I'm back from the customer, a small metalworking firm that builds field sprayers and sells them through farm dealers' catalogues. They want a four-rotor spraying drone with a 10 litre tank. It is for growers on terraces and in small orchards, who carry knapsack sprayers because no tractor gets in. They plan on 300 a year.

What it has to do:

- Carry 10 litres (10 kg) of spray and empty the tank in 6 minutes or less, in one strip ahead of the machine, so that single rows can be treated.
- Fly at least 8 minutes on one battery, starting with a full tank. The dealers already stock and charge the pack: 12 cells, 44.4 V, 16 Ah, 145 wide, 224 long, 77 mm high, 4.8 kg. We use it as it is.
- Weigh no more than 20 kg with battery and empty tank.
- Take off from a trailer pad 2.4 m across, propellers included.
- Pack down to 800 x 800 mm of van floor and 750 mm of height, standing on its own gear.
- Be packed and unpacked by one person in gloves, without tools. Nothing may drop on a hand.
- Land on a 15 degree slope, and survive a clumsy landing.
- Stand pesticide mist, mud and a garden hose every evening.
- Let a grower change a broken propeller in the field with an ordinary key.
- Stay visible at dusk, when the wind is down and most spraying is done.

It should sell in the middle of the market. Dealers compare prices, but they pay for a machine that they can repair.

Two limits at the maker: it can't lay up carbon fibre, and it won't pay for large steel moulds. Small ones are fine if they earn their keep.

## Design

## What 30 kg in the air demands

My mass budget is 15.3 kg with battery, so 25.3 kg full. Aluminium plates and tubes may bring the dry machine to about 17.5 kg, an estimate still to be weighed. I therefore size at the brief's limit: 20 + 10 = 30 kg, or 294 N.

- **Thrust:** 150 N per rotor, 600 N in all, is 2.0 times the weight at that limit.
- **Clumsy landing:** twice the weight on one foot, 590 N.

## Four choices that set the shape

| Choice | Taken | Rejected, and why |
|---|---|---|
| Propeller | 762 mm, rotors 650 mm from the centre | 610 mm: 6.6 min of hover at 30 kg. 914 mm with the same 157 mm between discs: 2.43 m across, and folded arms reach the floor |
| Packing | Arms fold down 85° | Sideways: an arm 397 mm from pivot to rotor passes the next pivot, 358 mm away, so the arms need two levels |
| Body | Two 2 mm plates, 42 mm apart | One 4 mm plate: 70 N m across its 109 mm width bends it at 240 MPa; a pair turns that into push and pull |
| Legs | Splayed 20° | Upright at ±134 mm: they cut into the 352 mm tank, and may tip at 13° |

Hover power at 30 kg is 294 N x 8.2 m/s of downwash / 0.58 assumed efficiency = 4.2 kW. The pack holds 710 Wh. Four fifths of that lasts 8.2 min, or 10.6 min at 25.3 kg.

## An arm that thrust holds shut

The fold's pin lies 16.5 mm under the arm's axis, so lift presses the socket's end face onto the hinge root. Full thrust gives 150 N x 397 mm = 60 N m. If pressure rises evenly up the 33 mm face, face and pin each carry 60 / 0.022 = 2.7 kN. The 6 mm pin, in double shear, sees 48 MPa.

The tube is 30 x 1 mm. At the socket's mouth it bears 150 N x 335 mm = 50 N m, or 79 MPa. On two arms a 4 mm hose-peg hole triples a local 39 MPa to about 120.

The latch holds the arm up when there is no lift. A sprung link pushes 500 N at 41.5 mm above the pin: 21 N m against the arm's 5.4. The lever goes 4.9 mm past dead centre and rests on the socket. It lifts with about 30 N.

A released arm must not fall, even wet. Four nested disc springs would keep 2,000 N on the two friction washers: at a wet friction of 0.2, which is a guess, they brake with 4 N m, and the arm sinks. Eight keep 4,000 N: 2 x 4,000 N x 0.2 x 5 mm = 8 N m wet, and 12 N m dry at 0.3. The fold pin's shoulder is 50 mm long to take them, and its 3.9 mm neck sees 335 MPa, so the pin is hardened. Raising a dry arm takes 12 + 5.4 = 17.4 N m, or 44 N at the rotor. The latch's 21 N m still closes it, but the link must be set again once it has sunk 0.15 mm.

## Rotors and blades

Each motor is a direct-drive outrunner with a bought 81 x 20 mm stator. Hover at 30 kg takes 1,040 W x 0.85 / 335 rad/s = 2.6 N m against 2.8 rated. The 6% in hand rests on assumed efficiencies, so winding heat must be tested. Full thrust takes about 5.4 against a 7.6 peak, but also 335 x √(600 / 294) = 479 rad/s, or 4,570 rpm. The motor's unloaded speed at 44.4 V is 4,440 rpm, so 150 N is the load that the structure is sized for, and the rotor itself stays below 142 N at that voltage. A fresh pack gives 50.4 V, enough for up to 182 N, so the controllers must cap the speed at 4,570 rpm; that isn't set yet. Lift passes through the shaft's head and a circlip into the lower of two sealed 6901 bearings. Torque goes from can to bell to hub and bypasses the shaft.

At a fresh pack's unloaded 5,040 rpm a 70 g blade pulls 0.07 kg x 0.155 m x (528 rad/s)² = 3.0 kN. Each blade turns on a steel post held at both ends, in the hub and in a plate above, so the two pulls cancel.

## Ten litres between the legs

The tank stands on four leg brackets, with the battery on its roof. Its inside is a 9.1 L core grown 9 mm all round over about 0.27 m², so some 11.5 L. Bracket and pump fixings sit on welded bosses, which leaves the flanks unpierced. The tray's four rivet nuts pierce only the roof, and have sealing heads.

One lance points forward and 40° down. Nozzles under the rotors would spray two strips, 919 mm apart, where the brief wants one. The tip's 1.5 mm² slot passes 2 L/min at 3 bar. At the 3.5 bar bypass setting the flow needs 13 W of hydraulic power; the bought pump takes 60 W.

## Landing gear

With 590 N under a foot, 157 mm beyond its tee, the 20 x 1 mm skid bears 93 N m: 343 MPa. That needs 7075; 6061 would bend.

## What the shop makes

| Pieces | Material | Process and what it asks |
|---|---|---|
| Body plates | 7075-T6 | Laser cut; flat |
| Arms, legs, skids, crossbars | 7075-T6 tube | Sawn and drilled, the arms also slotted; straight |
| Roots, sockets, levers, hubs, hub plates | 6061-T6 | Milled from block |
| Motor pods, controller saddles | 6063-T6 | One extruded section each, sawn and milled |
| Bells, stator carriers, leg sockets, mast | 6061-T6 | Turned, then milled or drilled |
| Latch pins, blade posts, shafts | Stainless 420 | Turned; pins and shafts ground |
| Rotor cans | Mild steel | Turned, slots sawn |
| Canopy | ASA | Vacuum formed; 3° draft |
| Tank | HDPE | Rotomoulded; rounded edges, 3 mm wall |
| Blades, skid tees | PA6-GF30 | Injection moulds, the blade's the longest at about 370 mm of part; cored, drafted |
| Controller lids; lamps | PC-ABS; PC | Small injection moulds |
| Crossbar tees, slot liners | PA12 | Powder printed; no tool |
| Battery tray, pump bracket | 5052-H32 | Laser cut, bent |
| Nozzle, hose unions; sump, nuts | Brass; acetal | Turned |
| Seals | EPDM, foam | Cut or moulded |

Stators, magnets, bearings, pump, flowmeter, electronic modules, springs and plugs are bought.

## Leads across a fold

An arm's four leads cross the fold in a 10 mm sleeve between two bell-mouthed seals. It is bonded in the socket's seal and slides through the root's, so the slack stays in the body. The controllers are potted, and foam closes the electronics bay. Hoses run outside, where a leak shows.

## Assembly and repair

The gear is built first, then the body on its lower plate. Arms come complete and take a fold pin, a latch lever and their plugs. The tank slides in from the front with pump, battery tray and battery fitted. Upper plate, canopy and propellers follow.

A propeller comes off whole: its four M3 screws lie beside the blade plate and take one 2.5 mm key.

## Against the brief

| Target | Verdict |
|---|---|
| 10 L, emptied within 6 min, one strip | Volume met by calculation: 11.5 L inside. Time not shown: 5 min with 3 bar at the tip, but the pump's flow at that pressure and the losses in hose and drip valve must be worked out. Strip to be tested: the nozzle lies under the edge of a rotor, in its downwash |
| 8 min per battery | To be tested: 8.2 min at 30 kg, on an assumed efficiency |
| 20 kg dry | To be weighed: 15.3 budget, 17.5 estimated |
| 2.4 m pad | Met: 2.06 m |
| 800 x 800 x 750 packed | Met: about 690 x 680 x 622 mm |
| One person in gloves, no tools | Met without tools. Gloves to be tested: a finger has 16 mm under the latch's tab |
| Nothing drops | To be tested, dry and wet: the brake gives 12 N m against 5.4 on an assumed friction of 0.3, and 8 N m at 0.2. That wet friction is a guess and must be measured |
| 15° slope | Met: 24°, even with the centre of mass at arm height |
| Clumsy landing | Skid met: 343 MPa against about 500 yield; whole gear to be tested |
| Mist, mud and hose | To be tested; the motors are open to air, and mud can reach their 0.5 mm gap |
| Propeller change | Met: four M3 screws, one 2.5 mm key, fresh thread-locker |
| Visible at dusk | To be tested; one lamp per arm |
| Mid-market price | Not costed: parts and moulds must be priced at 300 a year, and the dealers asked for their range |
| No carbon fibre or large steel moulds | Carbon fibre: met, none used. Moulds: open; the maker must say whether two for 370 mm blades count as small |

Weak spots, all still open:

- **Vibration:** hover runs at about 39 to 49 Hz, and the arms' bending modes are estimated at 26 to 34 Hz and from 52 Hz up. The upper gap is 6%, and at the 30 kg limit it is gone: 335 rad/s is 53 Hz. A ground vibration test must come before flight. Before that, root stiffness and pod mass must be reworked until no mode lies near 39 to 53 Hz; a thicker tube alone would lift the 34 Hz mode toward it.
- **Thrust reserve:** under 1.93 times the weight at 30 kg and 44.4 V, and less as the pack sags. That misses the 2.0 above: the motors need a winding with more rpm per volt, as steeper blades would slow the hover and use up the 6% of torque in hand. The blades' pull must then be worked out again at the new unloaded speed, and the thrust measured.
- **Latch:** there is no second catch. A branch could lift the lever and let a turning rotor sink, so the lever needs a sprung hook that a gloved thumb presses first. The hook's pivot, its spring and its room through the lever's swing have still to be worked out.
- **Folded blades:** only pivot friction holds them in the van. Each arm needs a clip for its blades.
- **Strainer:** it has no shut-off, so the tank is emptied before cleaning. If it blocks under a full tank, opening it pours pesticide over the hands: a hand valve must go between tank and sump. It lowers the sump, so the suction hose and the ground clearance have to be worked out with it.

I haven't yet put the retuned arms, faster windings, blade clips, lever hook or tank valve into the model below. It isn't released until all five are in and the speed cap is set.

design.py (build123d, millimetres) builds the pieces and their assembly, and ends with product, the parts list, where each made piece names the folder of its shop programs. Part 1 of 5:

FILE: design.py
"""Agricultural spraying quadcopter, 10 litres, with umbrella-folding arms."""

import functools
import math

from build123d import *


UP = (Align.CENTER, Align.CENTER, Align.MIN)
DOWN = (Align.CENTER, Align.CENTER, Align.MAX)
SIDES = (-1, 1)
CLEAR = {2.5: 2.8, 3: 3.2, 4: 4.3, 5: 5.5}  # clearance hole for each screw
BUTTON_HEADS = {2.5: (4.7, 1.4, 1.5), 3: (5.7, 1.65, 2), 4: (7.6, 2.2, 2.5), 5: (9.5, 2.75, 3)}  # ISO 7380: diameter, height, key
LEAD_IN = 0.5


def sin(degrees):
    return math.sin(math.radians(degrees))


def cos(degrees):
    return math.cos(math.radians(degrees))


def tan(degrees):
    return math.tan(math.radians(degrees))


def turned(x, y, degrees):
    return x * cos(degrees) - y * sin(degrees), x * sin(degrees) + y * cos(degrees)


def four(x, y):
    return [(-x, -y), (x, -y), (x, y), (-x, y)]


# Layout. Arms: 1 near left, 2 near right, 3 far right, 4 far left. Along an arm x points outward and z = 0 is the tube's axis.
ROTOR_R = 650
ARM_Z = 573
ARM_ANGLES = (225, 315, 45, 135)
ROTOR_ANGLES = (-55, 36, -39, 35)

# Centre body
PLATE_T = 2
DECK_Z = 550  # top of the lower plate
DECK_GAP = 42
BODY_QUARTER = ((148, 0), (183, 148), (148, 183), (48, 148))
UPPER_INSET = 4.5
HATCH_W, HATCH_L, HATCH_CORNER = 220, 210, 55
TAIL_W, MAST_Y = 56, 205
POST_D, POST_TAP = 8, 10
POST_SPOTS = four(128, 30) + four(62, 118)
PANEL_W, PANEL_TAB_W, PANEL_TAB_X = 104, 16, 28
GROMMET_D, POWER_HOLE, POWER_LEAD_D = 36, (-106, 0), 6  # the hole passes the battery's plug
SERVICE_D, SERVICE_HOLE = 16, (122, 0)
HOSE_Y, HOSE_CLIP_XS, CLIP_REACH, CLIP_BAND = 32, (-92, 92), 11, 1.2  # where the thin hose crosses under the plate
WHIP_HOLE_D, WHIP_SPOT = 6.5, (-166, 114)  # SMA bulkhead
CANOPY_WALL, CANOPY_DRAFT, CANOPY_H, CANOPY_ROUND = 1.7, 3, 72, 4
CROWN_Y, CROWN_FALL = 50, 9  # flat crown, and its fall to nose and tail in degrees
FACET_R, FACET_FALL = 128, 11  # facets toward the arms
NOTCH_W, NOTCH_H, NOTCH_R = 92, 39, 3
FOAM_T, FOAM_GAP, RIM_SEAL_W, GAP_SEAL_L = 2, 1.4, 3.5, 4  # closed-cell foam under the canopy's rim and round the roots, free and squeezed
PANEL_SEAL_T, PANEL_GAP = 3, 2.2  # and behind its notches
PANEL_Y = BODY_QUARTER[-1][1] - CANOPY_WALL - PANEL_GAP - PLATE_T / 2  # at its foot; it leans with the canopy's wall
CANOPY_SCREW_X, CANOPY_SCREW_Z, CANOPY_RIM, CANOPY_WASHER, CANOPY_SQUEEZE = 119, 22, FOAM_GAP, 1, 0.2
BLOCK_W, BLOCK_D, BLOCK_H, BLOCK_TAP, BLOCK_RELIEF = 10, 14, 28, 10, 4
MAST_D, MAST_H, MAST_HEAD_D, MAST_HEAD_T, MAST_TAP = 18, 32, 34, 3, 12
MAST_PIN, MAST_PIN_D, MAST_PIN_L = (0, -5.8), 3, 8  # this dowel and the uneven screws keep the compass pointing to the nose
DOME_SCREWS, DOME_TAP = [turned(13, 0, angle) for angle in (90, 225, 315)], 7
DOME_D, DOME_H = 90, 22

# Hinge root; its origin is its stop face on the arm's axis
ROOT_X, ROOT_L, ROOT_W = 246, 66, 42
ROOT_LOW = DECK_Z - ARM_Z
ROOT_HIGH = ROOT_LOW + DECK_GAP
ROOT_WALL, ROOT_FRONT, ROOT_BORE, ROOT_CORNER = 8, 16, 24, 6.5
ROOT_SCREWS = [(x, s * 17) for x in (-59, -25) for s in SIDES]
ROOT_TAP = 11
ROOT_WINDOW, ROOT_WINDOW_X = (25, 30), -42
ARM_GAP_W, ARM_GAP_H = ROOT_W + 2 * FOAM_GAP, DECK_GAP + FOAM_GAP
CHEEK_L, CHEEK_GAP, EAR_R = 11, 32, 9.5
PIVOT, PIVOT_D = (7, -16.5), 6
FOLD = 85
CHIN_Z, CHIN_L = PIVOT[1] - EAR_R, 10  # the socket's heel lands on it
KNUCKLE_PLAY, KNUCKLE_LEAD, SIDE_PLAY = 0.3, 3, 0.08
BUSH_D, BUSH_L = 8, 10

# The fold is braked: the pin's lock nut draws the slit cheeks onto two friction washers, and eight nested disc springs keep the 4000 N as these wear.
# Tighten the nut until a pull of 17 N down at the rotor just moves the dry, unlatched arm: 12 N m against the 5.4 of its weight, which leaves about 8 when wet.
CHEEK_SLIT_W, CHEEK_SLIT_L, BRAKE_D, BRAKE_T = 1, 10, 13, 1
FOLD_DISC, FOLD_DISC_CONE, FOLD_DISCS = (12.5, 6.2, 0.7), 0.1, 8  # DIN 2093 A 12.5, whose cone is 0.3 high when free
FOLD_SHIM_D, FOLD_SHIM_T, FOLD_WASHER_T = 14, 2.5, 1.6  # the shim keeps the pin's shoulder from reaching the nut
FOLD_STACK = FOLD_SHIM_T + FOLD_DISCS * FOLD_DISC[2] + FOLD_DISC_CONE
PIN_L, PIN_HEAD_D, PIN_HEAD_T, PIN_THREAD_L, PIN_NECK_D, PIN_NECK_L = 50, 10, 4.5, 9.5, 3.9, 2.4  # ISO 7379 shoulder screw, 6 with M5

# An arm's leads cross the fold in a smooth polyurethane sleeve, 10 x 8.4, between two bell-mouthed seals. The sleeve goes on before the plugs, and is bonded
# in the socket's seal and stopped there with silicone; it slides 25 through the root's, so the leads' slack stays in the body.
SLEEVE_D, SLEEVE_XS = 10, (-55, 45)
FOLD_SEAL_L, FOLD_SEAL_SET, FOLD_SEAL_GRIP, FOLD_SEAL_MOUTH, FOLD_SEAL_TAIL, FOLD_SEAL_THROAT_Z = 15, 0.5, 0.4, 21.5, 14, 9.5
FOLD_SEAL_RIB_D, FOLD_SEAL_RIB_Z = 25.6, 2.5  # seals in the bore
SEAL_GROOVE_D, SEAL_GROOVE_W, SEAL_GROOVE_X = 26, 3, 11.5  # for the seal's bead, from the stop face

# Over-centre latch, from the root's origin: the lever's pin, the socket's cross pin, the lever's cross pin
LEVER_PIN, LEVER_PIN_D, LEVER_PIN_R = (-5, 21), 4, 4
LEVER_PIN_SEAT = LEVER_PIN_D - 0.03
LEVER_RELIEF = (-13, 3.6, 2.5)  # in the root's top, for the lever's eyes: from x, width, depth
LINK_Z = 25  # shut, the long pin lies 4.9 past dead centre
SHORT_PIN, LONG_PIN = (26, LINK_Z), (64, LINK_Z)
LINK_L = LONG_PIN[0] - SHORT_PIN[0]
CROSS_PIN_D, LUG_R, LUG_W, FORK_GAP = 6, 4.5, 12.4, 6.4
LONG_PIN_D, LONG_PIN_FLAT, LONG_PIN_SEAT, LEVER_BLOCK_L = 8, 3, 11, 13
# The link is sprung by eight nested pairs of disc springs: 500 N shut, 555 N at dead centre, and 30 N to lift the tab. They follow 1 of wear, and have 0.9 left to flat.
# Set it with the arm folded, by a spanner on the stud, until the link's screw stands flush with the end of the lever's block when shut; set it again when it has sunk 0.15, before its push falls under the 420 N that close a braked arm.
# Shut, the lever's web keeps the stud's hexagon from turning.
LINK_DISC, LINK_DISC_CONE, LINK_PAIRS = (10, 5.2, 0.5), 0.11, 8  # DIN 2093 A 10, whose cone is 0.25 high when free
LINK_PAIR_H, LINK_SEAT_T, LINK_WASHER_D, LINK_WASHER_T = 2 * LINK_DISC[2] + LINK_DISC_CONE, 1, 9, 0.8
WEB_RELIEF_D, WEB_RELIEF_H = 12, 1  # the link's screw swings through it
STUD_D, STUD_AF, STUD_COLLAR, STUD_THREAD, STUD_TIP, STUD_TAP = 5, 10, 3, 9, 2.5, 9.5
LEVER_W, LEVER_GAP, LEVER_WEB, LEVER_UNDER, LEVER_L, LEVER_TIP, LEVER_KICK = 18, 13, 2.5, 10, 93, 10, 1.5
RUN = 0.04  # play of a running fit
SLIP = 0.1  # play of a tube in its socket

# Arm socket and tube
TUBE_D, TUBE_WALL = 30, 1
SOCKET_L, SOCKET_D, SOCKET_HEAD_L, SOCKET_DEPTH, SOCKET_TOP = 69, 36, 16, 50, 18.5
SOCKET_HEAD_TOP = ROOT_HIGH - LEVER_RELIEF[2]  # the lever's eyes slide over it as the lever goes on its link
SOCKET_BORE, SOCKET_BORE_Z = ROOT_BORE, 1.5  # passes the motor's plug
SOCKET_HEAD_W = CHEEK_GAP - 2 * BRAKE_T - SIDE_PLAY
JAW_W, JAW_LOW, JAW_LEDGE, JAW_SCREW_Z, SLIT = 14, -24, -16, -20, 2
SOCKET_JAW_X, SOCKET_SLIT_X, SOCKET_PINCH = 36, 26, (44, 61)
TUBE_X, TUBE_END = ROOT_X + SOCKET_L - SOCKET_DEPTH, ROTOR_R + 30
WIRE_SLOT_X, WIRE_SLOT_L, WIRE_SLOT_W = 528, 30, 14
LINER_WALL, LINER_LIP, LINER_L = 1.2, 1.5, 11  # keys the controller to the tube and guards its leads
SOCKET_RIVET_X, POD_RIVET_X = 30, -35  # a rivet on each side keys socket and pod to the tube, so the rotor stands upright
PEG_X, PEG_D, PEG_L, PEG_STUD_D, PEG_BARB_D = 482, 8, 12, 4, 5.5

# Motor pod; its origin is where the rotor's axis crosses the arm's
POD_IN, POD_OUT, POD_D, POD_TOP, POD_COLUMN_W = -46, 42, 37, 26, 30
POD_DECK_W, POD_DECK_T, POD_DECK_L, POD_SHOULDER = 52, 5, 60, 19
POD_JAW, POD_JAW_LOW, POD_PINCH, POD_PINCH_Z = (-38, 28), -28, (-28, 18), -22.5
POD_JAW_TOP, POD_JAW_ROUND, POD_SEAM_W = -POD_D / 2 - 0.5, 6, 1  # a cross slit gives each pinch screw its own half of the jaw
POD_WAISTS, POD_WAIST_L, POD_WAIST_W = (POD_RIVET_X, -14, 14), 10, 34
POD_STOP_D, POD_STOP_L = TUBE_D - 2 * TUBE_WALL, 1.5  # the shoulder for the tube's end
MOTOR_SCREWS = four(14, 21)
PILOT_D, PILOT_H = 28, 2
DUCT_X, DUCT_W, DUCT_H = 16, 26, 2.5  # lead cooling air under the motor
LAMP_SCREW_X = 37
BOSS_SPOT, BOSS_D, BOSS_L, BOSS_STUD, BOSS_TAP = (-5, 4), 20, 16, 5, 8

# Motor, heights from the arm's axis
CARRIER_FOOT_D, CARRIER_FOOT_TOP, CARRIER_SHOULDER_D, CARRIER_TAP = 62, 33, 58, 11
WELL_IN, WELL_OUT, WELL_FLOOR, VENT_D, VENT_ANGLES = 30, 49, 40, 8, (0, 28, 90, 152, 180, 208, 270, 332)
STATOR_D, STATOR_BORE, STATOR_Z, STATOR_H, STATOR_SLOTS, WINDING = 81, 54, 38, 20, 36, 3
STATOR_TOP = STATOR_Z + STATOR_H
BEARING_BORE, BEARING_D, BEARING_W, BEARING_SHOULDER = 12, 24, 6, 21.5  # 6901
BEARING_SEAT, SHAFT_JOURNAL = BEARING_D - 0.01, BEARING_BORE - 0.01  # K7, and g6: the rotor slides in by hand
BEARING_ZS = (30, STATOR_TOP - BEARING_W)
BEARING_RACES, BEARING_SEAL = (15.8, 21), 0.3  # the seals lie between the races, below their faces
SPACER_D, SPACER_L = 15, BEARING_ZS[1] - BEARING_ZS[0] - BEARING_W - 0.1  # short, so that the wave washer's push goes through the balls
WAVE_D, WAVE_BORE, WAVE_T, WAVE_H = 18, 12.2, 0.2, 0.8  # 1.4 high when free; preloads the pair with 25 N
CLIP_GROOVE_D, CLIP_GROOVE_W, CLIP_T = 11.5, 1.1, 1  # DIN 471 12 x 1
CAN_D, CAN_BORE, CAN_SEAT, CAN_Z, CAN_TOP = 88, 85, 86, 37, 65
CAN_VENTS, CAN_VENT_W, CAN_VENT_Z, CAN_VENT_R, CAN_VENT_DEPTH = 12, 3, 60, 16, 3.5  # sawn slots
CAN_SEAM_Z, CAN_SEAM_W, CAN_SEAM_D = 56.5, 0.8, 87.4
MAGNET_BORE, POLES = 82, 42
BELL_UNDER, BELL_TOP, BELL_FLAT_D, BELL_HUB_D, BELL_HUB_Z, BELL_NOSE_Z = 62.5, 68, 38, 38, 60, STATOR_TOP + WAVE_H
SHAFT_Z, SHAFT_HEAD_D, SHAFT_HEAD_T, SHAFT_PILOT_D, SHAFT_PILOT_L = 27.5, 15, 2, 8, 4
SHAFT_BORE, SHAFT_BORE_L = 6, 34
PRESS = 0.04  # interference of a press fit
GLUE = 0.06  # play of a bonded seat

# Propeller. Blades are paired to 0.1 g, each propeller and each rotor is balanced to ISO 21940 G2.5, and the propeller is changed whole.
# The arms' bending modes, 26 to 34 Hz and from 52 Hz up, lie on either side of the 39 to 49 Hz of hover; a thicker or a thinner tube would bring one into it.
PROP_D, BLADE_PIVOT_X = 762, 28
BLADE_BACK, BLADE_FORWARD, BLADE_PARKED = 114, 142, 80  # a blade folds until it meets the hub
HUB_W, HUB_T, HUB_FOOT_D, HUB_FOOT_T, HUB_BLEND, HUB_PIN_D = 22, 7.5, 38, 3, 6.5, 4
HUB_SCREWS = four(6, 14.5)  # clear of the plate
HUB_POST_D, POST_HEAD_D, POST_HEAD_T, POST_SEAT, HUB_TAP = 10, 13, 1.5, 1.5, 10.5  # steel pivots, held at both ends
WASHER_D, WASHER_T = 20, 1.5
BLADE_DISC, BLADE_DISC_CONE = (20, 10.2, 0.5), 0.25  # DIN 2093 C 20, whose cone is 0.65 high when free: 230 N, and 0.35 N m of friction
EYE_T, EYE_PLAY, BLADE_ROOT_D = 10, 0.25, 28
HUB_STACK = EYE_T + 2 * WASHER_T + BLADE_DISC[2] + BLADE_DISC_CONE
BLADE_Z = BELL_TOP + HUB_T + WASHER_T + EYE_T / 2
HUB_PLATE_W, HUB_PLATE_T, HUB_PLATE_RECESS = 21, 3.5, (34, 11, 0.5)
BLADE_SPAN = PROP_D / 2 - BLADE_PIVOT_X
BLADE_ROWS = (  # span from the pivot, leading edge y and z, trailing edge y and z, thickness
    (8, 11, 0, -11, 0, 9.6),
    (17, 14, 0, -14, 0, 9.6),
    (30, 16, 2.5, -25, -6, 8),
    (46, 20, 7, -39, -12, 5.8),
    (70, 25, 10, -45, -18, 4.4),
    (110, 27, 9, -40, -14, 4.2),
    (170, 23, 6, -32, -7, 3.8),
    (240, 18, 4, -23, -3.5, 3.2),
    (310, 14, 3, -16, -1, 2.4),
    (340, 11, 2.5, -12, -0.2, 2),
    (BLADE_SPAN, 5, 2, -6, 0.6, 1.6),
)
BLADE_NOSE, BLADE_TAIL, BLADE_CAMBER, BLADE_STATIONS = 1.2, 0.8, 0.04, 36
FOIL_T = 4.4  # where the blade is thicker than this, its edges thicken with it
ROOT_SKIN, ROOT_RIB, CORE_DRAFT = 4, 4.2, 1.5  # the root is cored from below
ROOT_RIBS = ((8.5, 10.3, 3.5, -3.5, -10.3), (17, 11.7, 3.9, -3.9, -11.7), (30, 13.5, 3, -7.5, -18), (46, 16, 3.5, -9, -21.5))  # span, and the y of four ribs
EYE_CORE_R, EYE_CORE_W, EYE_CORE_ARC = 9.6, 2, (60, 103)

# Speed controller box; its origin is the middle of its underside
ESC_X, ESC_Z, ESC_L, ESC_W, ESC_H, ESC_CORNER = 540, 20, 126, 46, 28, 9
ESC_WALL, ESC_DRAFT, ESC_BEVEL, ESC_SKIRT = 1.8, 1, 6, 0.5
BASE_H, BASE_FLOOR, BASE_RIM, BASE_POCKETS = 7, 2, 3.5, ((-48, 10), (44, 57.5))
MODULE_SCREWS, MODULE_TAP = ((-52.5, 0), (38, -14), (38, 14)), 5.5
BASE_L, BASE_W = ESC_L - 2 * ESC_WALL - 0.4, ESC_W - 2 * ESC_WALL - 0.4
LID_SCREW_XS, LID_SCREW_Z, LID_TAP, LID_HIGH_SCREW = (-42, 14), 3.8, 7, (26, 18)
LID_RECESS, LID_PANEL, LID_PANEL_X, LID_DASH, LID_DASH_XS = 0.4, (40, 28), 30, (16, 2.6), (-44, -22, 0)
PHASE_GAP_W, PHASE_GAP_H, PHASE_SEAL_T, PHASE_SQUEEZE = 18, 16, 3, 0.3
PHASE_D, PHASE_YS, PHASE_PLUG, PHASE_PLUG_Z, PHASE_PIN = 4, (-5, 0, 5), (12, 17, 7.4), 15.6, (4, 7)  # 12 AWG on 4 mm contacts
SADDLE_L, SADDLE_SCREWS, SADDLE_TAP = 46, four(17, 13), 9

# Lamp; its axis is z, from the pod's end
LAMP_SPIGOT, LAMP_WALL, LAMP_FLANGE_D, LAMP_FLANGE_T, LAMP_CUP_D, LAMP_H, LAMP_TAB = 10, 2, 41, 4, 35, 13, (11, 29)
LAMP_BORE, LAMP_BOARD_D, LAMP_BOARD_T = 30, 29, 1.6
LAMP_PLUG = (6, 4.5, 8)
LAMP_SEAL_D, LAMP_SEAL_T, LAMP_LEAD_D = 26.1, 3, 2.5  # shuts the spigot, so that water in a folded arm leaves by the pod's slit
LENS_Z, LENS_RIM, LENS_RISE, LENS_WALL = LAMP_FLANGE_T + LAMP_BOARD_T, 7.4, 4, 1.6

# Landing gear
LEG_D, BAR_D, GEAR_WALL = 20, 18, 1
LEG_X, LEG_Y, LEG_SPLAY, SKID_L, BAR_Z = 134, 78, 20, 524, 165
FOOT_D, FOOT_L, FOOT_DEPTH, FOOT_GRIP, FOOT_DIMPLE_D = 36, 30, 22, 0.8, 14
LEG_TOP_Z = DECK_Z - PLATE_T
LEG_REACH = (LEG_TOP_Z - FOOT_D / 2) / cos(LEG_SPLAY)  # along a leg, from the plate to the skid's axis
BAR_REACH = (LEG_TOP_Z - BAR_Z) / cos(LEG_SPLAY)
LEG_SOCKET_HEAD_D, LEG_SOCKET_HEAD_L, LEG_SOCKET_D, LEG_SOCKET_L, LEG_START, LEG_BOLT = 32, 17, 25, 60, 22, 44
LEG_SCREWS, LEG_TAP = [(2 + 8.5 * cos(a), 8.5 * sin(a)) for a in (0, 120, 240)], 11
TEE_D, TEE_L, TEE_BRANCH_L, TEE_WALL, TEE_RIVET = 24, 50, 46, 1.7, 17
SKID_TEE_FLOOR, BAR_TEE_FLOOR, TEE_BOLT, TEE_DRAFT = 13, 17, 35, 0.55
BAR_BOLT_X, BAR_FLATS, BAR_BOSS_D = 38, 24, 10  # the crossbar's bolt, and its boss's length and diameter
GUSSET_T, GUSSET_REACH = 5, 28
RIVET_D, RIVET_HOLE = 3.2, 3.3
BAR_L = 2 * (LEG_X + BAR_REACH * sin(LEG_SPLAY) - BAR_TEE_FLOOR)
COLLAR_D, COLLAR_H, COLLAR_LUG_W, COLLAR_LUG_L, COLLAR_PINCH, COLLAR_FILLET = 28, 16, 12, 10, 18, 2.6
TONGUE_W, TONGUE_T, COLLAR_TURN = 18, 6, 90
COLLAR_MIDDLE = COLLAR_H / 2 - TONGUE_T

# Tank: flat-sided cores with every edge rounded; rows are z, half width, half length
TANK_WALL, TANK_ROUND, TANK_BLEND, BELT_Z = 3, 12, 5, 352
TANK_BELT = (BELT_Z, 164, 130)
TANK_TOP, TANK_BOTTOM, LEDGE_DROP = (413, 128, 100), (224, 80, 34), 10
TANK_SLOPE = math.degrees(math.atan2(TANK_BELT[2] - TANK_BOTTOM[2], BELT_Z - TANK_BOTTOM[0]))  # of the funnel's front, from upright
TANK_LEDGE = (BELT_Z - LEDGE_DROP, TANK_BELT[1] - LEDGE_DROP / tan(LEG_SPLAY), TANK_BELT[2] - LEDGE_DROP * tan(TANK_SLOPE))
TANK_TOP_Z, TANK_BOTTOM_Z = TANK_TOP[0] + TANK_ROUND, TANK_BOTTOM[0] - TANK_ROUND
EAR_Y, EAR_ROWS = 68, ((392, 124, 14, 23), (431, 133, 3, 10))  # z, middle x, half width, half length
NECK_D, NECK_TILT, NECK_MOUTH, NECK_CHIN, NECK_CHIN_SLOPE, NECK_PITCH = 96, 15, (0, -150, 443), 120, 35, 3
NECK_RING, NECK_BORE, NECK_SPIGOT = 22, 82, 6  # the threaded ring; the shut cap's rim stays 2.5 above its foot
NECK_SEAT_D, NECK_SEAT_L = 91.5, NECK_SPIGOT + 0.5  # bored for the ring's spigot; it cleans up a wall of 2.4 to 3.6
CAP_D, CAP_H, CAP_WALL, CAP_RIBS, GASKET_T, GASKET_BORE = 106, 24, 2.5, 24, 2.5, 84
UMBRELLA_D, UMBRELLA_STEM_D, UMBRELLA_SET = 12, 3, 0.2  # the vent's valve lets air in and no liquid out; its rim presses on the cap's ceiling
CAP_VENT_D, CAP_VENTS = 1.5, four(2.5, 2.5)
CAP_RIM, CAP_RELIEF, GASKET_D, GASKET_SQUEEZE = CAP_WALL - CAP_H, 5, NECK_D + 0.4, 0.5
INSERT_L, INSERT_HEAD_D, INSERT_HEAD_T, INSERT_BULGE_D, INSERT_NECK, TANK_HOLE = 16, 11, 2, 9.5, 5, 7  # rivet nuts in the roof
LEDGE_INSERT = 13  # from the belt's rounding
TANK_BOSS_D, TANK_BOSS_H, BOSS_INSERT_D, BOSS_INSERT_L = 22, 12, 6, 8  # welded on, so that no fixing pierces the wetted wall
BRACKET_REACH = (TANK_BELT[1] - LEG_X) * sin(LEG_SPLAY) + (LEG_TOP_Z - BELT_Z) * cos(LEG_SPLAY) + TANK_ROUND + TANK_BOSS_H  # to the tongue's top
TONGUE_L = (LEG_TOP_Z - BELT_Z) * sin(LEG_SPLAY) - (TANK_BELT[1] - LEG_X) * cos(LEG_SPLAY) + LEDGE_INSERT
DRAIN_D, DRAIN_BORE, DRAIN_NECK_D, DRAIN_NECK_L, DRAIN_L, DRAIN_THREAD_D = 25, 20, 66, 5, 17, 80
SUMP_D, SUMP_H, SUMP_BORE, SUMP_FLOOR, SUMP_ROUND, SUMP_PORT_Z, SUMP_PORT_FLAT = 70, 35, 52, 3, 5, 14, 33.3
SUMP_FLANGE_D, SUMP_FLANGE_T, SUMP_MOUTH_D, SUMP_MOUTH_L = 76, 5, 58, 4
SUMP_NUT_D, SUMP_NUT_H, SUMP_NUT_LIP, SUMP_NUT_RELIEF, SUMP_FLUTE_D = 89, 20, 4, 4, 12  # holds the sump, whose port may point any way
STRAINER_D, STRAINER_T, STRAINER_SQUEEZE, SUMP_ANGLE = 69, 2, 0.4, 180
SUMP_SEAT = SUMP_H - STRAINER_T + STRAINER_SQUEEZE
SUMP_Z = TANK_BOTTOM_Z - DRAIN_L - SUMP_H
G14, G14_PITCH, G38, G38_PITCH = 13.16, 1.337, 16.66, 1.337  # pipe threads G1/4 and G3/8

# Battery and tray
BATTERY_W, BATTERY_FOOT_W, BATTERY_L, BATTERY_H, BATTERY_STEP, BATTERY_Y = 145, 134, 224, 77, 43, 30
BATTERY_RIB_W = 140
TRAY_T, TRAY_W, TRAY_LIP_W, TRAY_LIP_H, TRAY_BEND_R = 2, 196, 90, 14, 3
TRAY_Z = TANK_TOP_Z + INSERT_HEAD_T
TRAY_SCREWS, TRAY_WINDOW, TRAY_WINDOW_YS, TRAY_WING_YS = four(88, 66), (100, 40), (-64, -12, 40), (-107, 80)
SIDE_LIP_Y, SIDE_LIP_W, SIDE_LIP_H, SIDE_LIP_RELIEF = 5, 34, 28, 3  # side lips, which take the pack by its ribs
SIDE_LIP_X = BATTERY_RIB_W / 2 + 0.5 - TRAY_BEND_R  # where their bends begin
STRAP_YS, STRAP_W, STRAP_T = (-58, 58), 25, 1.2
STRAP_RING_X, STRAP_RING, STRAP_RING_WIRE, STRAP_TAIL_Z = 55, (14, 31), 3, 15  # each is drawn tight through its ring, and 190 of it is laid back on itself

# Pump and plumbing
PUMP_AT, PUMP_HEAD_W, PUMP_HEAD_L, PUMP_MOTOR_D, PUMP_L = (0, -178, 252), 52, 36, 42, 90
PUMP_COVER_D, PUMP_SEAM_Y, PUMP_SEAM = 40, 13, 0.8
PUMP_FOOT_Z, PUMP_FOOT_W, PUMP_FOOT_T, PUMP_SCREWS = 25, 76, 10, [(s * 32, y) for y in (8, 48) for s in SIDES]
PUMP_BRACKET_T, PUMP_BEND_R, PUMP_BRACKET_LEG = 3, 4, 58
PUMP_BRACKET_HOLES = [(s * 30, down) for down in (18, 50) for s in SIDES]  # across, and down the funnel from the bend
ADAPTER_D, ADAPTER_L, ADAPTER_STUD, ADAPTER_DEPTH, WATER_BORE = 22, 24, 11, 11, 8
ADAPTER_AF, ADAPTER_FLATS = 19, 9
UNION_AF, UNION_HEX, UNION_STUD, UNION_THREAD_D, UNION_THREAD_L = 18, 10, 10, 16, 8.5
UNION_BORE, NIPPLE_D, BARB_D, BARB_GROOVE, BARB_L = 6, 8, 9, 4.5, 2  # for 12 x 8 hose
SEAL_T, SEAL_GAP = 1.5, 1.2  # flat rubber seals, free and squeezed
NUT_D, NUT_L, HOSE_D, THIN_HOSE_D = 21, 21, 12, 6
NUT_THROAT = UNION_THREAD_L + BARB_GROOVE  # from here on the nut lies over the barbs
METER_X, METER_CLAMP_D, METER_CLAMP_L, METER_DROP, METER_BOX, METER_TAP = 201, 27, 16, 17, (22, 26, 30), 7

# Lance: its holder's x is the common normal of leg and lance
LANCE_D, LANCE_WALL, LANCE_BACK, LANCE_L = 12, 1, 28, 352
LANCE_REACH, LANCE_SWING, LANCE_OFFSET, LANCE_TILT, LANCE_RING_D = 240, 25, 26, 56, 20
# The lance is pinched in a rubber sleeve, which damps it and brings its bending mode down to about 16 Hz, well under the rotors' speeds.
LANCE_SLEEVE_D, LANCE_SEAT_D, LANCE_PINCH, LANCE_LUG_L, LANCE_FILLET = 15, 14.5, 14.5, 19, 4.2
NOZZLE_SOCKET_D, NOZZLE_SOCKET_L, NOZZLE_D, NOZZLE_L, NOZZLE_THREAD_D, NOZZLE_THREAD_L = 15, 14, 20, 44, 18, 11
NOZZLE_HEX = (18, 25)  # from, to
VALVE_D, VALVE_L, TIP_D, TIP_T = 10, 20, 15, 3
TIP_BORE, TIP_BORE_L, FAN_ANGLE, FAN_DEPTH = 2.5, 5.5, 60, 1.7  # the slot opens 1.5 mm2: 2 L/min at 3 bar
NOZZLE_CAP_D, NOZZLE_CAP_L, NOZZLE_CAP_END, NOZZLE_CAP_HOLE = 28, 16, 4, 9

# Electronics
BOARD_W, BOARD_CORNER, BOARD_T, STANDOFF_H = 140, 30, 2, 8
BOARD_Z = DECK_Z + STANDOFF_H
BOARD_TOP = BOARD_Z + BOARD_T
BOARD_SCREWS = four(29, 60)
XT90, XT90_PITCH, XT90_PLUG_L = (20.8, 10.2, 23), 10.9, 12
XT90_PADS, XT90_HOLE, BATTERY_HOLE = 58, 3.8, 4.6
XT90_FACE = XT90_PADS + 1.6 + XT90[2]
LAMP_SOCKET, LAMP_SOCKET_SPOT = (6, 7.5, 7), (70, 16)
XT30, XT30_SPOTS, XT30_PITCH, XT30_HOLE = (10.2, 5.2, 14), ((0, -60), (0, 60)), 5, 1.8
BATTERY_PADS = [(-57, s * 12) for s in SIDES]
CONTROLLER, PAD = (48, 72, 20), (14, 14, 3)
PAD_SPOTS = four(15, 26)
MODULE, MODULE_SPOT = (44, 30, 13), (0, -112)
RECEIVER, RECEIVER_SPOT = (30, 44, 12), (0, 108)
PORT, PORT_OUT = (7, 5), 2  # a lead's plug in its socket; below, each one's place on its case and the way it faces
CONTROLLER_PORTS = {
    **{f"throttle {k + 1}": ((x, y, 14), (math.copysign(1, x), 0, 0)) for k, (x, y) in enumerate(four(CONTROLLER[0] / 2, 28))},
    "power": ((14, -CONTROLLER[1] / 2, 13), (0, -1, 0)), "radio": ((10, CONTROLLER[1] / 2, 13), (0, 1, 0)), "satellite": ((-12, CONTROLLER[1] / 2, 13), (0, 1, 0)),
    "pump": ((CONTROLLER[0] / 2, -6, 16), (1, 0, 0)), "meter": ((CONTROLLER[0] / 2, 6, 13), (1, 0, 0)),
}
MODULE_PORTS = {"in": ((0, 0, MODULE[2]), (0, 0, 1)), "out": ((14, 8, MODULE[2]), (0, 0, 1))}
RECEIVER_PORTS = {"out": ((8, -12, RECEIVER[2]), (0, 0, 1)), "aerial": ((-RECEIVER[0] / 2, -8, 6), (-1, 0, 0))}
PLUG, PLUG_AT = (31, 15, 21), (-112, 0, 482)
BOW_X, BOW_Y = 138, 46  # the slack that an arm's leads pay out as it folds


def drill(at, along, d, depth):
    """A hole from a point, in the part that is being built."""
    with Locations(Location(Plane(at, z_dir=along))):
        Cylinder(d / 2, depth, align=UP, mode=Mode.SUBTRACT)


def countersink(at, along, d):
    """The lead-in of a bore."""
    with Locations(Location(Plane(at, z_dir=along))):
        Cone(d / 2 + LEAD_IN, d / 2 - LEAD_IN, 2 * LEAD_IN, align=UP, mode=Mode.SUBTRACT)


def brick(xs, ys, zs, mode=Mode.ADD):
    with Locations(Vector(*(sum(span) / 2 for span in (xs, ys, zs)))):
        Box(*(abs(b - a) for a, b in (xs, ys, zs)), mode=mode)


def both(width):
    return -width / 2, width / 2


def flat(points, plane=Plane.XY):
    """A face through corner points."""
    return Face(Wire.make_polygon([plane.from_local_coords(p) for p in points]))


def lathe_section(points):
    """Half the section of a round piece, from (diameter, z) corners."""
    return flat([(d / 2, z) for d, z in points], Plane.XZ)


def spin(points):
    revolve(lathe_section(points), Axis.Z)


def tangent(r, point, way):
    """Where a line from the point touches a circle about the origin."""
    angle = math.degrees(math.atan2(point[1], point[0]) + way * math.acos(r / math.hypot(*point)))
    return r * cos(angle), r * sin(angle)


def make_tube(d, wall, length):
    with BuildPart() as tube:
        Cylinder(d / 2, length, align=UP)
        Cylinder(d / 2 - wall, length, align=UP, mode=Mode.SUBTRACT)
    return tube.part


# ---------------------------------------------------------------- centre body


def body_outline(inset=0.0):
    """Corners of the body's plan, anticlockwise."""
    half = [*BODY_QUARTER, *((-x, y) for x, y in BODY_QUARTER[:0:-1])]
    corners = [Vector(x, y) for x, y in half] + [Vector(-x, -y) for x, y in half]
    out = []
    for a, b, c in zip(corners[-1:] + corners, corners, corners[1:] + corners[:1]):
        m, n = (Vector(-way.Y, way.X).normalized() for way in (b - a, c - b))
        out.append(tuple(b + (m + n) * (inset / (1 + m.dot(n))))[:2])
    return out


def on_arms(spots, x0=0):
    return [turned(x0 + x, y, angle) for angle in ARM_ANGLES for x, y in spots]


def block_places():
    """Where the canopy's blocks stand: the origin is under the canopy's inner wall, and x points out through it."""
    (x1, y1), (x0, y0) = BODY_QUARTER[2:]
    y = y0 + (y1 - y0) * (CANOPY_SCREW_X - x0) / (x1 - x0)
    out = Vector(y0 - y1, x1 - x0).normalized()
    return [Location(Plane((sx * CANOPY_SCREW_X, sy * y, DECK_Z), (sx * out.X, sy * out.Y, 0), (0, 0, 1))) * Pos(-CANOPY_WALL, 0, 0) for sx, sy in four(1, 1)]


BLOCK_SCREW_X = -(BLOCK_D + BLOCK_RELIEF) / 2
BLOCK_SPOTS = [tuple((at * Pos(BLOCK_SCREW_X, 0, 0)).position)[:2] for at in block_places()]
CLIP_SPOTS = [(x, HOSE_Y + CLIP_REACH) for x in HOSE_CLIP_XS]
LEG_SPOTS = [(sx * (LEG_X + x), sy * LEG_Y + y) for sx, sy in four(1, 1) for x, y in LEG_SCREWS]


def shared_plate_holes(z):
    """For the plate whose middle lies that far above the deck."""
    with Locations(on_arms(ROOT_SCREWS, ROOT_X)):
        Circle(CLEAR[4] / 2, mode=Mode.SUBTRACT)
    with Locations(POST_SPOTS):
        Circle(CLEAR[3] / 2, mode=Mode.SUBTRACT)
    with Locations(four(PANEL_TAB_X, PANEL_Y - z * tan(CANOPY_DRAFT))):
        Rectangle(PANEL_TAB_W + 0.2, PLATE_T + 0.3, mode=Mode.SUBTRACT)


def make_lower_plate():
    with BuildPart() as plate:
        with BuildSketch() as plan:
            Polygon(*body_outline(), align=None)
            with Locations((0, (MAST_Y + PANEL_Y) / 2)):
                SlotCenterToCenter(MAST_Y - PANEL_Y, TAIL_W, rotation=90)
            fillet(plan.vertices().filter_by(lambda v: v.Y < MAST_Y - 1), 3)
            shared_plate_holes(-PLATE_T / 2)
            for d, spots in ((CLEAR[4], LEG_SPOTS + CLIP_SPOTS + [(0, MAST_Y)]), (CLEAR[3], BLOCK_SPOTS + BOARD_SCREWS), (GROMMET_D, [POWER_HOLE]), (SERVICE_D, [SERVICE_HOLE]), (WHIP_HOLE_D, [WHIP_SPOT]),
                             (MAST_PIN_D + SLIP, [(MAST_PIN[0], MAST_Y + MAST_PIN[1])])):
                with Locations(spots):
                    Circle(d / 2, mode=Mode.SUBTRACT)
        extrude(amount=PLATE_T)
    return plate.part


def octagon(w, l, corner):
    return [(sx * (w / 2 - a), sy * (l / 2 - b)) for sx, sy in four(1, 1) for a, b in (((0, corner), (corner, 0)) if sx == sy else ((corner, 0), (0, corner)))]


def make_upper_plate():
    with BuildPart() as plate:
        with BuildSketch() as plan:
            Polygon(*body_outline(UPPER_INSET), align=None)
            Polygon(*octagon(HATCH_W, HATCH_L, HATCH_CORNER), align=None, mode=Mode.SUBTRACT)
            fillet(plan.vertices(), 5)
            shared_plate_holes(DECK_GAP + PLATE_T / 2)
        extrude(amount=PLATE_T)
    return plate.part


PANEL_PORT, PANEL_PORT_D, SATELLITE_LEAD_D = (0, 20), 10, 3  # the hole passes the satellite antenna's plug


def make_panel(port=False):
    """Stands between the plates on four tabs."""
    with BuildPart() as panel:
        with BuildSketch():
            with Locations((0, DECK_GAP / 2)):
                Rectangle(PANEL_W, DECK_GAP - SLIP)
            with Locations([(s * PANEL_TAB_X, DECK_GAP / 2) for s in SIDES]):
                Rectangle(PANEL_TAB_W, DECK_GAP + 2 * PLATE_T)
            if port:
                with Locations(PANEL_PORT):
                    Circle(PANEL_PORT_D / 2, mode=Mode.SUBTRACT)
        extrude(amount=PLATE_T)
    return panel.part


def make_rear_panel():
    return make_panel(port=True)


def make_panel_seal():
    """Stuck to the panel, round the canopy's notch."""
    with BuildPart() as seal:
        with BuildSketch():
            with Locations((0, DECK_GAP / 2)):
                Rectangle(PANEL_W, DECK_GAP - 0.4)
            RectangleRounded(NOTCH_W, 2 * NOTCH_H, NOTCH_R, mode=Mode.SUBTRACT)
        extrude(amount=PANEL_SEAL_T)
    return seal.part


def rim_seal(first, last, shorter):
    """A strip along the plate's edge between two of its corners, shorter at each end."""
    edges = []
    for inset in (0.2, 0.2 + RIM_SEAL_W):
        corners = [Vector(body_outline(inset)[k]) for k in range(first, last + 1)]
        start, end = (a + (b - a).normalized() * by for (a, b), by in zip((corners[:2], corners[:-3:-1]), shorter))
        edges.append([start, *corners[1:-1], end])
    with BuildPart() as seal:
        extrude(Face(Wire.make_polygon(edges[0] + edges[1][::-1])), FOAM_T, dir=(0, 0, 1))
    return seal.part


def make_side_seal():
    return rim_seal(-1, 1, (0.5, 0.5))


def make_end_seal():
    return rim_seal(2, 3, (0.5, 4.5))


def make_gap_seal():
    """Stuck round a root, in the canopy's gap."""
    with BuildPart() as seal:
        with BuildSketch():
            Rectangle(ROOT_W + 2 * FOAM_T, DECK_GAP + FOAM_T, align=(Align.CENTER, Align.MIN))
            Rectangle(ROOT_W, DECK_GAP, align=(Align.CENTER, Align.MIN), mode=Mode.SUBTRACT)
        extrude(amount=GAP_SEAL_L)
    return seal.part


def make_spacer_post():
    with BuildPart() as post:
        Cylinder(POST_D / 2, DECK_GAP, align=UP)
        chamfer(post.edges().filter_by(GeomType.CIRCLE), 0.3)
        drill((0, 0, 0), (0, 0, 1), 3, POST_TAP)
        drill((0, 0, DECK_GAP), (0, 0, -1), 3, POST_TAP)
    return post.part


def hull(rings):
    """A flat-sided solid through rings of corner points."""
    faces = [rings[0], rings[-1], *([a[k - 1], a[k], b[k], b[k - 1]] for a, b in zip(rings, rings[1:]) for k in range(len(a)))]
    return Solid(Shell([Face(Wire.make_polygon(corners)) for corners in faces])).fix().clean()


def canopy_body(wall, below=0.0):
    """The canopy as a solid with rounded edges, smaller all round by the wall, reaching below its rim."""
    with BuildPart() as core:
        add(hull([[(x, y, z) for x, y in body_outline(CANOPY_ROUND + z * tan(CANOPY_DRAFT))] for z in (-abs(below) - 1, CANOPY_H - CANOPY_ROUND)]))
        for reach, fall, angles in ((CROWN_Y, CROWN_FALL, (90, 270)), (FACET_R, FACET_FALL, ARM_ANGLES)):
            for angle in angles:
                facet = Plane((*turned(reach, 0, angle), CANOPY_H), z_dir=(*turned(sin(fall), 0, angle), cos(fall)))
                split(bisect_by=facet.offset(-CANOPY_ROUND), keep=Keep.BOTTOM)
    rounded = core.part.solid().offset_3d([], CANOPY_ROUND - wall)
    with BuildPart() as body:
        add(rounded)
        split(bisect_by=Plane.XY.offset(-below))
    return body.part


CANOPY_SCREW = Pos(-CANOPY_SCREW_Z * tan(CANOPY_DRAFT), 0, CANOPY_SCREW_Z) * Rot(0, 90 - CANOPY_DRAFT, 0)  # on a block's face, z outward


def make_canopy():
    with BuildPart() as canopy:
        add(canopy_body(0, -CANOPY_RIM))
        add(canopy_body(CANOPY_WALL, 1), mode=Mode.SUBTRACT)
        with BuildSketch(Plane.XZ):
            RectangleRounded(NOTCH_W, 2 * NOTCH_H, NOTCH_R)
        extrude(amount=2 * PANEL_Y, both=True, mode=Mode.SUBTRACT)
        with PolarLocations(ROOT_X - ROOT_FRONT, 4, 45):
            Box(2 * ROOT_FRONT, ARM_GAP_W, ARM_GAP_H, align=UP, mode=Mode.SUBTRACT)
        with Locations([Pos(0, 0, -DECK_Z) * at * CANOPY_SCREW for at in block_places()]):
            Cylinder(CLEAR[3] / 2, 4 * CANOPY_WALL, mode=Mode.SUBTRACT)
    return canopy.part


def make_canopy_block():
    with BuildPart() as block:
        side = flat([(-BLOCK_D, 0), (-BLOCK_RELIEF, 0), (-2 * BLOCK_RELIEF * tan(CANOPY_DRAFT), 2 * BLOCK_RELIEF), (-BLOCK_H * tan(CANOPY_DRAFT), BLOCK_H), (-BLOCK_D, BLOCK_H)], Plane.XZ)
        extrude(side, BLOCK_W / 2, both=True)
        drill((BLOCK_SCREW_X, 0, 0), (0, 0, 1), 3, BLOCK_TAP)
        with Locations(CANOPY_SCREW):
            Cylinder(3 / 2, 3 * BLOCK_D, mode=Mode.SUBTRACT)
    return block.part


def make_mast_blank():
    neck = MAST_H - MAST_HEAD_T
    with BuildPart() as blank:
        spin([(0, 0), (MAST_D, 0), (MAST_D, neck), (MAST_HEAD_D, neck), (MAST_HEAD_D, MAST_H), (0, MAST_H)])
        drill((0, 0, 0), (0, 0, 1), 4, MAST_TAP)
    return blank.part


def make_mast():
    with BuildPart() as mast:
        add(make_mast_blank())
        drill((*MAST_PIN, 0), (0, 0, 1), MAST_PIN_D - 0.03, MAST_PIN_L)
        for x, y in DOME_SCREWS:
            drill((x, y, MAST_H), (0, 0, -1), CLEAR[3], MAST_HEAD_T)
    return mast.part


# ---------------------------------------------------------------- folding arm


def lug_side(x, z, foot):
    """A round-topped lug about (x, z), seen across the arm."""
    with BuildSketch(Plane.XZ) as lug:
        with Locations((x, z)):
            Circle(LUG_R)
            Rectangle(2 * LUG_R, z - foot, align=(Align.CENTER, Align.MAX))
    return lug.sketch

def make_hinge_root():
    with BuildPart() as root:
        with BuildSketch(Plane.XZ) as side:
            ear = tuple(Vector(PIVOT) + Vector(tangent(EAR_R, (CHEEK_L - PIVOT[0], ROOT_HIGH - 6 - PIVOT[1]), -1)))[:2]
            chin = (-CHIN_L, ROOT_LOW), (-CHIN_L / 3, CHIN_Z), (PIVOT[0], CHIN_Z)
            Polygon((-ROOT_L, ROOT_LOW), *chin, ear, (CHEEK_L, ROOT_HIGH - 6), (CHEEK_L - 6, ROOT_HIGH), (-ROOT_L, ROOT_HIGH), align=None)
            fillet(side.vertices().sort_by_distance((*chin[0], 0))[0], ROOT_CORNER)
            with Locations(PIVOT):
                Circle(EAR_R)
            with Locations((ROOT_WINDOW_X, (ROOT_LOW + ROOT_HIGH) / 2)):
                RectangleRounded(*ROOT_WINDOW, ROOT_CORNER, mode=Mode.SUBTRACT)
        extrude(amount=ROOT_W / 2, both=True)
        brick((0, 2 * CHEEK_L), both(CHEEK_GAP), (CHIN_Z, ROOT_HIGH), Mode.SUBTRACT)
        for y in both(CHEEK_GAP - CHEEK_SLIT_W):
            brick((-CHEEK_SLIT_L, 0), (y - CHEEK_SLIT_W / 2, y + CHEEK_SLIT_W / 2), (CHIN_Z, ROOT_HIGH), Mode.SUBTRACT)
        with BuildSketch(Plane.XY.offset(ROOT_LOW)):  # the cables' way, open to the body
            with Locations((-ROOT_FRONT, 0)):
                RectangleRounded(ROOT_L, ROOT_W - 2 * ROOT_WALL, ROOT_CORNER, align=(Align.MAX, Align.CENTER))
        extrude(amount=DECK_GAP, mode=Mode.SUBTRACT)
        extrude(lug_side(*LEVER_PIN, ROOT_HIGH), LUG_W / 2, both=True)
        start, wide, deep = LEVER_RELIEF
        with BuildSketch(Plane.XY.offset(ROOT_HIGH)), Locations([(0, s * (LUG_W + wide) / 2) for s in SIDES]):
            SlotOverall(-2 * start, wide)
        extrude(amount=-deep, mode=Mode.SUBTRACT)
        drill((0, 0, 0), (-1, 0, 0), ROOT_BORE, ROOT_L)
        countersink((0, 0, 0), (-1, 0, 0), ROOT_BORE)
        drill((-SEAL_GROOVE_X, 0, 0), (-1, 0, 0), SEAL_GROOVE_D, SEAL_GROOVE_W)
        for (x, z), d in ((PIVOT, PIVOT_D), (LEVER_PIN, LEVER_PIN_SEAT)):
            drill((x, -ROOT_W, z), (0, 1, 0), d, 2 * ROOT_W)
        for x, y in ROOT_SCREWS:
            drill((x, y, ROOT_LOW), (0, 0, 1), 4, ROOT_TAP)
            drill((x, y, ROOT_HIGH), (0, 0, -1), 4, ROOT_TAP)
    return root.part


def sleeve_section(r, top, top_w, low, low_w):
    """A round sleeve that runs out into a flat above and a flat below, seen along the arm."""
    with BuildSketch(Plane.YZ) as section:
        with BuildLine() as half:
            a, b = tangent(r, (top_w / 2, top), -1), tangent(r, (low_w / 2, low), 1)
            Polyline((0, top), (top_w / 2, top), a)
            ThreePointArc(a, (r, 0), b)
            Polyline(b, (low_w / 2, low), (0, low))
            mirror(half.edges(), Plane.YZ)
        make_face()
    return section.sketch


def pinch(x, z, size):
    """Across a slit jaw: clear on the -y side, tapped beyond the slit."""
    drill((x, 0, z), (0, -1, 0), CLEAR[size], JAW_W)
    drill((x, 0, z), (0, 1, 0), size, JAW_W)


def make_arm_socket():
    """Its end face lands on the root when the arm is spread, its heel when it is folded; the knuckle between them runs clear."""
    knuckle, face, heel = PIVOT[0] - KNUCKLE_PLAY, (-PIVOT[0], KNUCKLE_LEAD), turned(-PIVOT[0], -KNUCKLE_LEAD, FOLD)
    face, start, end, heel = ((PIVOT[0] + x, PIVOT[1] + z) for x, z in (face, tangent(knuckle, face, 1), tangent(knuckle, heel, -1), heel))
    with BuildPart() as socket:
        with BuildSketch(Plane.XZ):
            with BuildLine():
                Polyline(end, heel, (SOCKET_HEAD_L, heel[1] - (SOCKET_HEAD_L - heel[0]) / tan(FOLD)), (SOCKET_HEAD_L, SOCKET_TOP), (PIVOT[0], SOCKET_HEAD_TOP), (0, SOCKET_HEAD_TOP), face, start)
                RadiusArc(start, end, -knuckle)
            make_face()
        extrude(amount=SOCKET_HEAD_W / 2, both=True)
        sleeve = sleeve_section(SOCKET_D / 2, SOCKET_TOP, LEVER_W, JAW_LOW, JAW_W)
        extrude(sleeve.moved(Pos(SOCKET_HEAD_L, 0, 0)), SOCKET_L - SOCKET_HEAD_L, dir=(1, 0, 0))
        for side in SIDES:
            brick((SOCKET_HEAD_L, SOCKET_L), (side * JAW_W / 2, side * SOCKET_D), (JAW_LOW, JAW_LEDGE), Mode.SUBTRACT)
        brick((SOCKET_HEAD_L, SOCKET_JAW_X), both(SOCKET_D), (JAW_LOW, -SOCKET_D / 2), Mode.SUBTRACT)
        extrude(lug_side(*SHORT_PIN, SOCKET_TOP), LUG_W / 2, both=True)
        brick((0, SOCKET_L), both(FORK_GAP), (SOCKET_TOP, 2 * SOCKET_TOP), Mode.SUBTRACT)
        drill((SOCKET_L, 0, 0), (-1, 0, 0), TUBE_D + SLIP, SOCKET_DEPTH)
        drill((0, 0, SOCKET_BORE_Z), (1, 0, 0), SOCKET_BORE, SOCKET_L)
        countersink((SOCKET_L, 0, 0), (-1, 0, 0), TUBE_D + SLIP)
        countersink((0, 0, SOCKET_BORE_Z), (1, 0, 0), SOCKET_BORE)
        drill((SEAL_GROOVE_X, 0, SOCKET_BORE_Z), (1, 0, 0), SEAL_GROOVE_D, SEAL_GROOVE_W)
        with BuildSketch(Plane.XY.offset(JAW_LOW)):
            with Locations((SOCKET_L, 0)):
                SlotOverall(2 * (SOCKET_L - SOCKET_SLIT_X), SLIT)
        extrude(amount=-JAW_LOW, mode=Mode.SUBTRACT)
        for (x, z), d in ((PIVOT, BUSH_D), (SHORT_PIN, CROSS_PIN_D), ((SOCKET_RIVET_X, 0), RIVET_HOLE)):
            drill((x, -SOCKET_D, z), (0, 1, 0), d, 2 * SOCKET_D)
        for x in SOCKET_PINCH:
            pinch(x, JAW_SCREW_Z, 3)
    return socket.part


LEAD_Y = 3.6
ARM_LEADS = ((-LEAD_Y, -1, 4), (LEAD_Y, -1, 4), (0, 4, 2.5), (0, -6, LAMP_LEAD_D))  # y, z and diameter: plus, minus, throttle, lamp
SLEEVED = ((-2.05, 0), (2.05, 0), (0, 2.6), (0, -2.6))  # where they lie in the sleeve
FOLD_SEAL_THROAT, FOLD_SEAL_BEAD_Z = SLEEVE_D - FOLD_SEAL_GRIP, SEAL_GROOVE_X + SEAL_GROOVE_W / 2 - FOLD_SEAL_SET


def make_fold_seal():
    """Its mouth, at z = 0, keeps the bent sleeve off the bore's edge, and its throat wipes it. It is slit with a knife to go over the sleeve"""
    r, bead, flank = (ROOT_BORE + SLIP) / 2, SEAL_GROOVE_D / 2, SEAL_GROOVE_W / 2 - 0.2
    rib = (r, FOLD_SEAL_RIB_Z - 1), (FOLD_SEAL_RIB_D / 2, FOLD_SEAL_RIB_Z), (r, FOLD_SEAL_RIB_Z + 1)
    mouth, throat, tail = (FOLD_SEAL_MOUTH / 2, 0), (FOLD_SEAL_THROAT / 2, FOLD_SEAL_THROAT_Z), (FOLD_SEAL_TAIL / 2, FOLD_SEAL_L)
    with BuildPart() as seal:
        with BuildSketch(Plane.XZ):
            with BuildLine():
                Polyline(mouth, (r, 0), *rib, (r, FOLD_SEAL_BEAD_Z - flank), (bead, FOLD_SEAL_BEAD_Z - flank), (bead, FOLD_SEAL_BEAD_Z), (r, FOLD_SEAL_BEAD_Z + flank), (r - 1, FOLD_SEAL_L), tail)
                TangentArc(throat, tail, tangent=(0, 1))
                TangentArc(throat, mouth, tangent=(0, -1))
            make_face()
        revolve(axis=Axis.Z)
    return seal.part


LEVER_EYE = (LONG_PIN[0] - LEVER_PIN[0], LINK_Z - LEVER_PIN[1])


def make_latch_lever():
    """A channel about its pin; the flanges carry both eyes, and the web runs on as the finger tab. Shut, its block lies on the socket."""
    top, bend, (eye, edge), foot, r = LEVER_UNDER + LEVER_WEB, LEVER_L - LEVER_TIP, LEVER_EYE, SOCKET_TOP - LEVER_PIN[1], LEVER_PIN_R
    start, end = eye - LEVER_BLOCK_L / 2, eye + LEVER_BLOCK_L / 2
    with BuildPart() as lever:
        with BuildSketch(Plane.XZ) as side:
            Polygon((-r, 0), (r, 0), (r, edge), (start, edge), (start, foot), (end, foot), (end, LEVER_UNDER), (bend, LEVER_UNDER), (LEVER_L, LEVER_UNDER + LEVER_KICK), (LEVER_L, top + LEVER_KICK), (bend, top),
                    (0, top), (-r, top - r), align=None)
            fillet([side.vertices().sort_by_distance((*corner, 0))[0] for corner in ((r, edge), (start, edge), (start, foot), (end, foot), (end, LEVER_UNDER))], 1.6)
            Circle(r)
            Circle(LEVER_PIN_D / 2 + 0.05, mode=Mode.SUBTRACT)
            with Locations(LEVER_EYE):
                Circle(LONG_PIN_D / 2, mode=Mode.SUBTRACT)
        extrude(amount=LEVER_W / 2, both=True)
        brick((-2 * r, bend), both(LEVER_GAP), (-2 * r, LEVER_UNDER), Mode.SUBTRACT)
        drill((eye, 0, LEVER_UNDER), (0, 0, 1), WEB_RELIEF_D, WEB_RELIEF_H)
    return lever.part


def make_short_pin():
    with BuildPart() as pin:
        Cylinder((CROSS_PIN_D - RUN) / 2, LUG_W)
        chamfer(pin.edges().filter_by(GeomType.CIRCLE), 0.3)
        drill((-CROSS_PIN_D, 0, 0), (1, 0, 0), 3, 2 * CROSS_PIN_D)
    return pin.part


def make_long_pin():
    with BuildPart() as pin:
        Cylinder((LONG_PIN_D - RUN) / 2, LEVER_W)
        chamfer(pin.edges().filter_by(GeomType.CIRCLE), 0.3)
        for side in SIDES:  # seats of the two washers
            brick((side * LONG_PIN_FLAT, side * LONG_PIN_D), both(LONG_PIN_D), both(LONG_PIN_SEAT), Mode.SUBTRACT)
        drill((-LONG_PIN_D, 0, 0), (1, 0, 0), STUD_D, 2 * LONG_PIN_D)
    return pin.part


STUD_END = LEVER_BLOCK_L / 2 - BUTTON_HEADS[3][1] - LINK_WASHER_T  # from the long pin; the screw's head ends with the lever's block
STUD_L, STUD_JOURNAL = STUD_END + LINK_L + STUD_TIP, STUD_END + LONG_PIN_FLAT + LINK_SEAT_T + LINK_PAIRS * LINK_PAIR_H


def make_link_stud():
    """Screwed into the short pin to set the latch; its journal carries the springs and slides in the long pin."""
    neck, journal, collar = STUD_L - STUD_THREAD, STUD_D - RUN, STUD_JOURNAL + STUD_COLLAR
    with BuildPart() as stud:
        spin([(0, 0), (journal, 0), (journal, STUD_JOURNAL), (0, STUD_JOURNAL)])
        with BuildSketch(Plane.XY.offset(STUD_JOURNAL)):
            RegularPolygon(STUD_AF / 2, 6, major_radius=False)
        extrude(amount=STUD_COLLAR)
        spin([(0, collar), (STUD_D, collar), (STUD_D, neck), (2.3, neck), (2.3, neck + 1.3), (3, neck + 1.3), (3, STUD_L), (0, STUD_L)])
        drill((0, 0, 0), (0, 0, 1), 3, STUD_TAP)
    return stud.part


TUBE_RIVETS = (ROOT_X + SOCKET_RIVET_X - TUBE_X, ROTOR_R + POD_RIVET_X - TUBE_X)


def make_arm_tube():
    with BuildPart() as tube:
        with BuildSketch(Plane.YZ):
            Circle(TUBE_D / 2)
            Circle(TUBE_D / 2 - TUBE_WALL, mode=Mode.SUBTRACT)
        extrude(amount=TUBE_END - TUBE_X)
        with BuildSketch():
            with Locations((WIRE_SLOT_X - TUBE_X, 0)):
                SlotOverall(WIRE_SLOT_L, WIRE_SLOT_W)
        extrude(amount=TUBE_D, mode=Mode.SUBTRACT)
        drill((PEG_X - TUBE_X, 0, 0), (0, 0, -1), PEG_STUD_D, TUBE_D)
        for x in TUBE_RIVETS:
            drill((x, -TUBE_D, 0), (0, 1, 0), RIVET_HOLE, 2 * TUBE_D)
    return tube.part


def make_hose_peg():
    """Rubber, so that a knock bends it; its barb lies behind the tube's wall."""
    with BuildPart() as peg:
        spin([(0, -PEG_L), (PEG_D - 2, -PEG_L), (PEG_D, 1 - PEG_L), (PEG_D, 0), (PEG_STUD_D, 0), (PEG_STUD_D, TUBE_WALL + 0.2), (PEG_BARB_D, TUBE_WALL + 0.2), (PEG_STUD_D - 1, 4), (0, 4)])
    return peg.part


def make_nozzle_boss():
    """Blanks the seat of an under-rotor nozzle."""
    with BuildPart() as boss:
        spin([(0, -BOSS_L), (BOSS_D - 6, -BOSS_L), (BOSS_D, 3 - BOSS_L), (BOSS_D, 0), (2.3, 0), (2.3, 1.1), (3, 1.1), (3, BOSS_STUD), (0, BOSS_STUD)])
    return boss.part


# ---------------------------------------------------------------- pod, motor and propeller

VENT_SPOTS = [turned((WELL_IN + WELL_OUT) / 4, 0, angle) for angle in VENT_ANGLES]
DECK_VENTS = [(x, y) for x, y in VENT_SPOTS if abs(y) > DUCT_W / 2]
POD_STOP = TUBE_END - ROTOR_R


def pod_section():
    """The extruded profile, seen along the arm."""
    with BuildSketch(Plane.YZ) as section:
        Circle(POD_D / 2)
        Rectangle(POD_COLUMN_W, POD_TOP, align=(Align.CENTER, Align.MIN))
        Rectangle(JAW_W, -POD_JAW_LOW, align=(Align.CENTER, Align.MAX))
        with Locations((0, POD_TOP)):
            Rectangle(POD_DECK_W, POD_DECK_T, align=(Align.CENTER, Align.MAX))
        fillet(section.vertices(), 1)
    return section.sketch
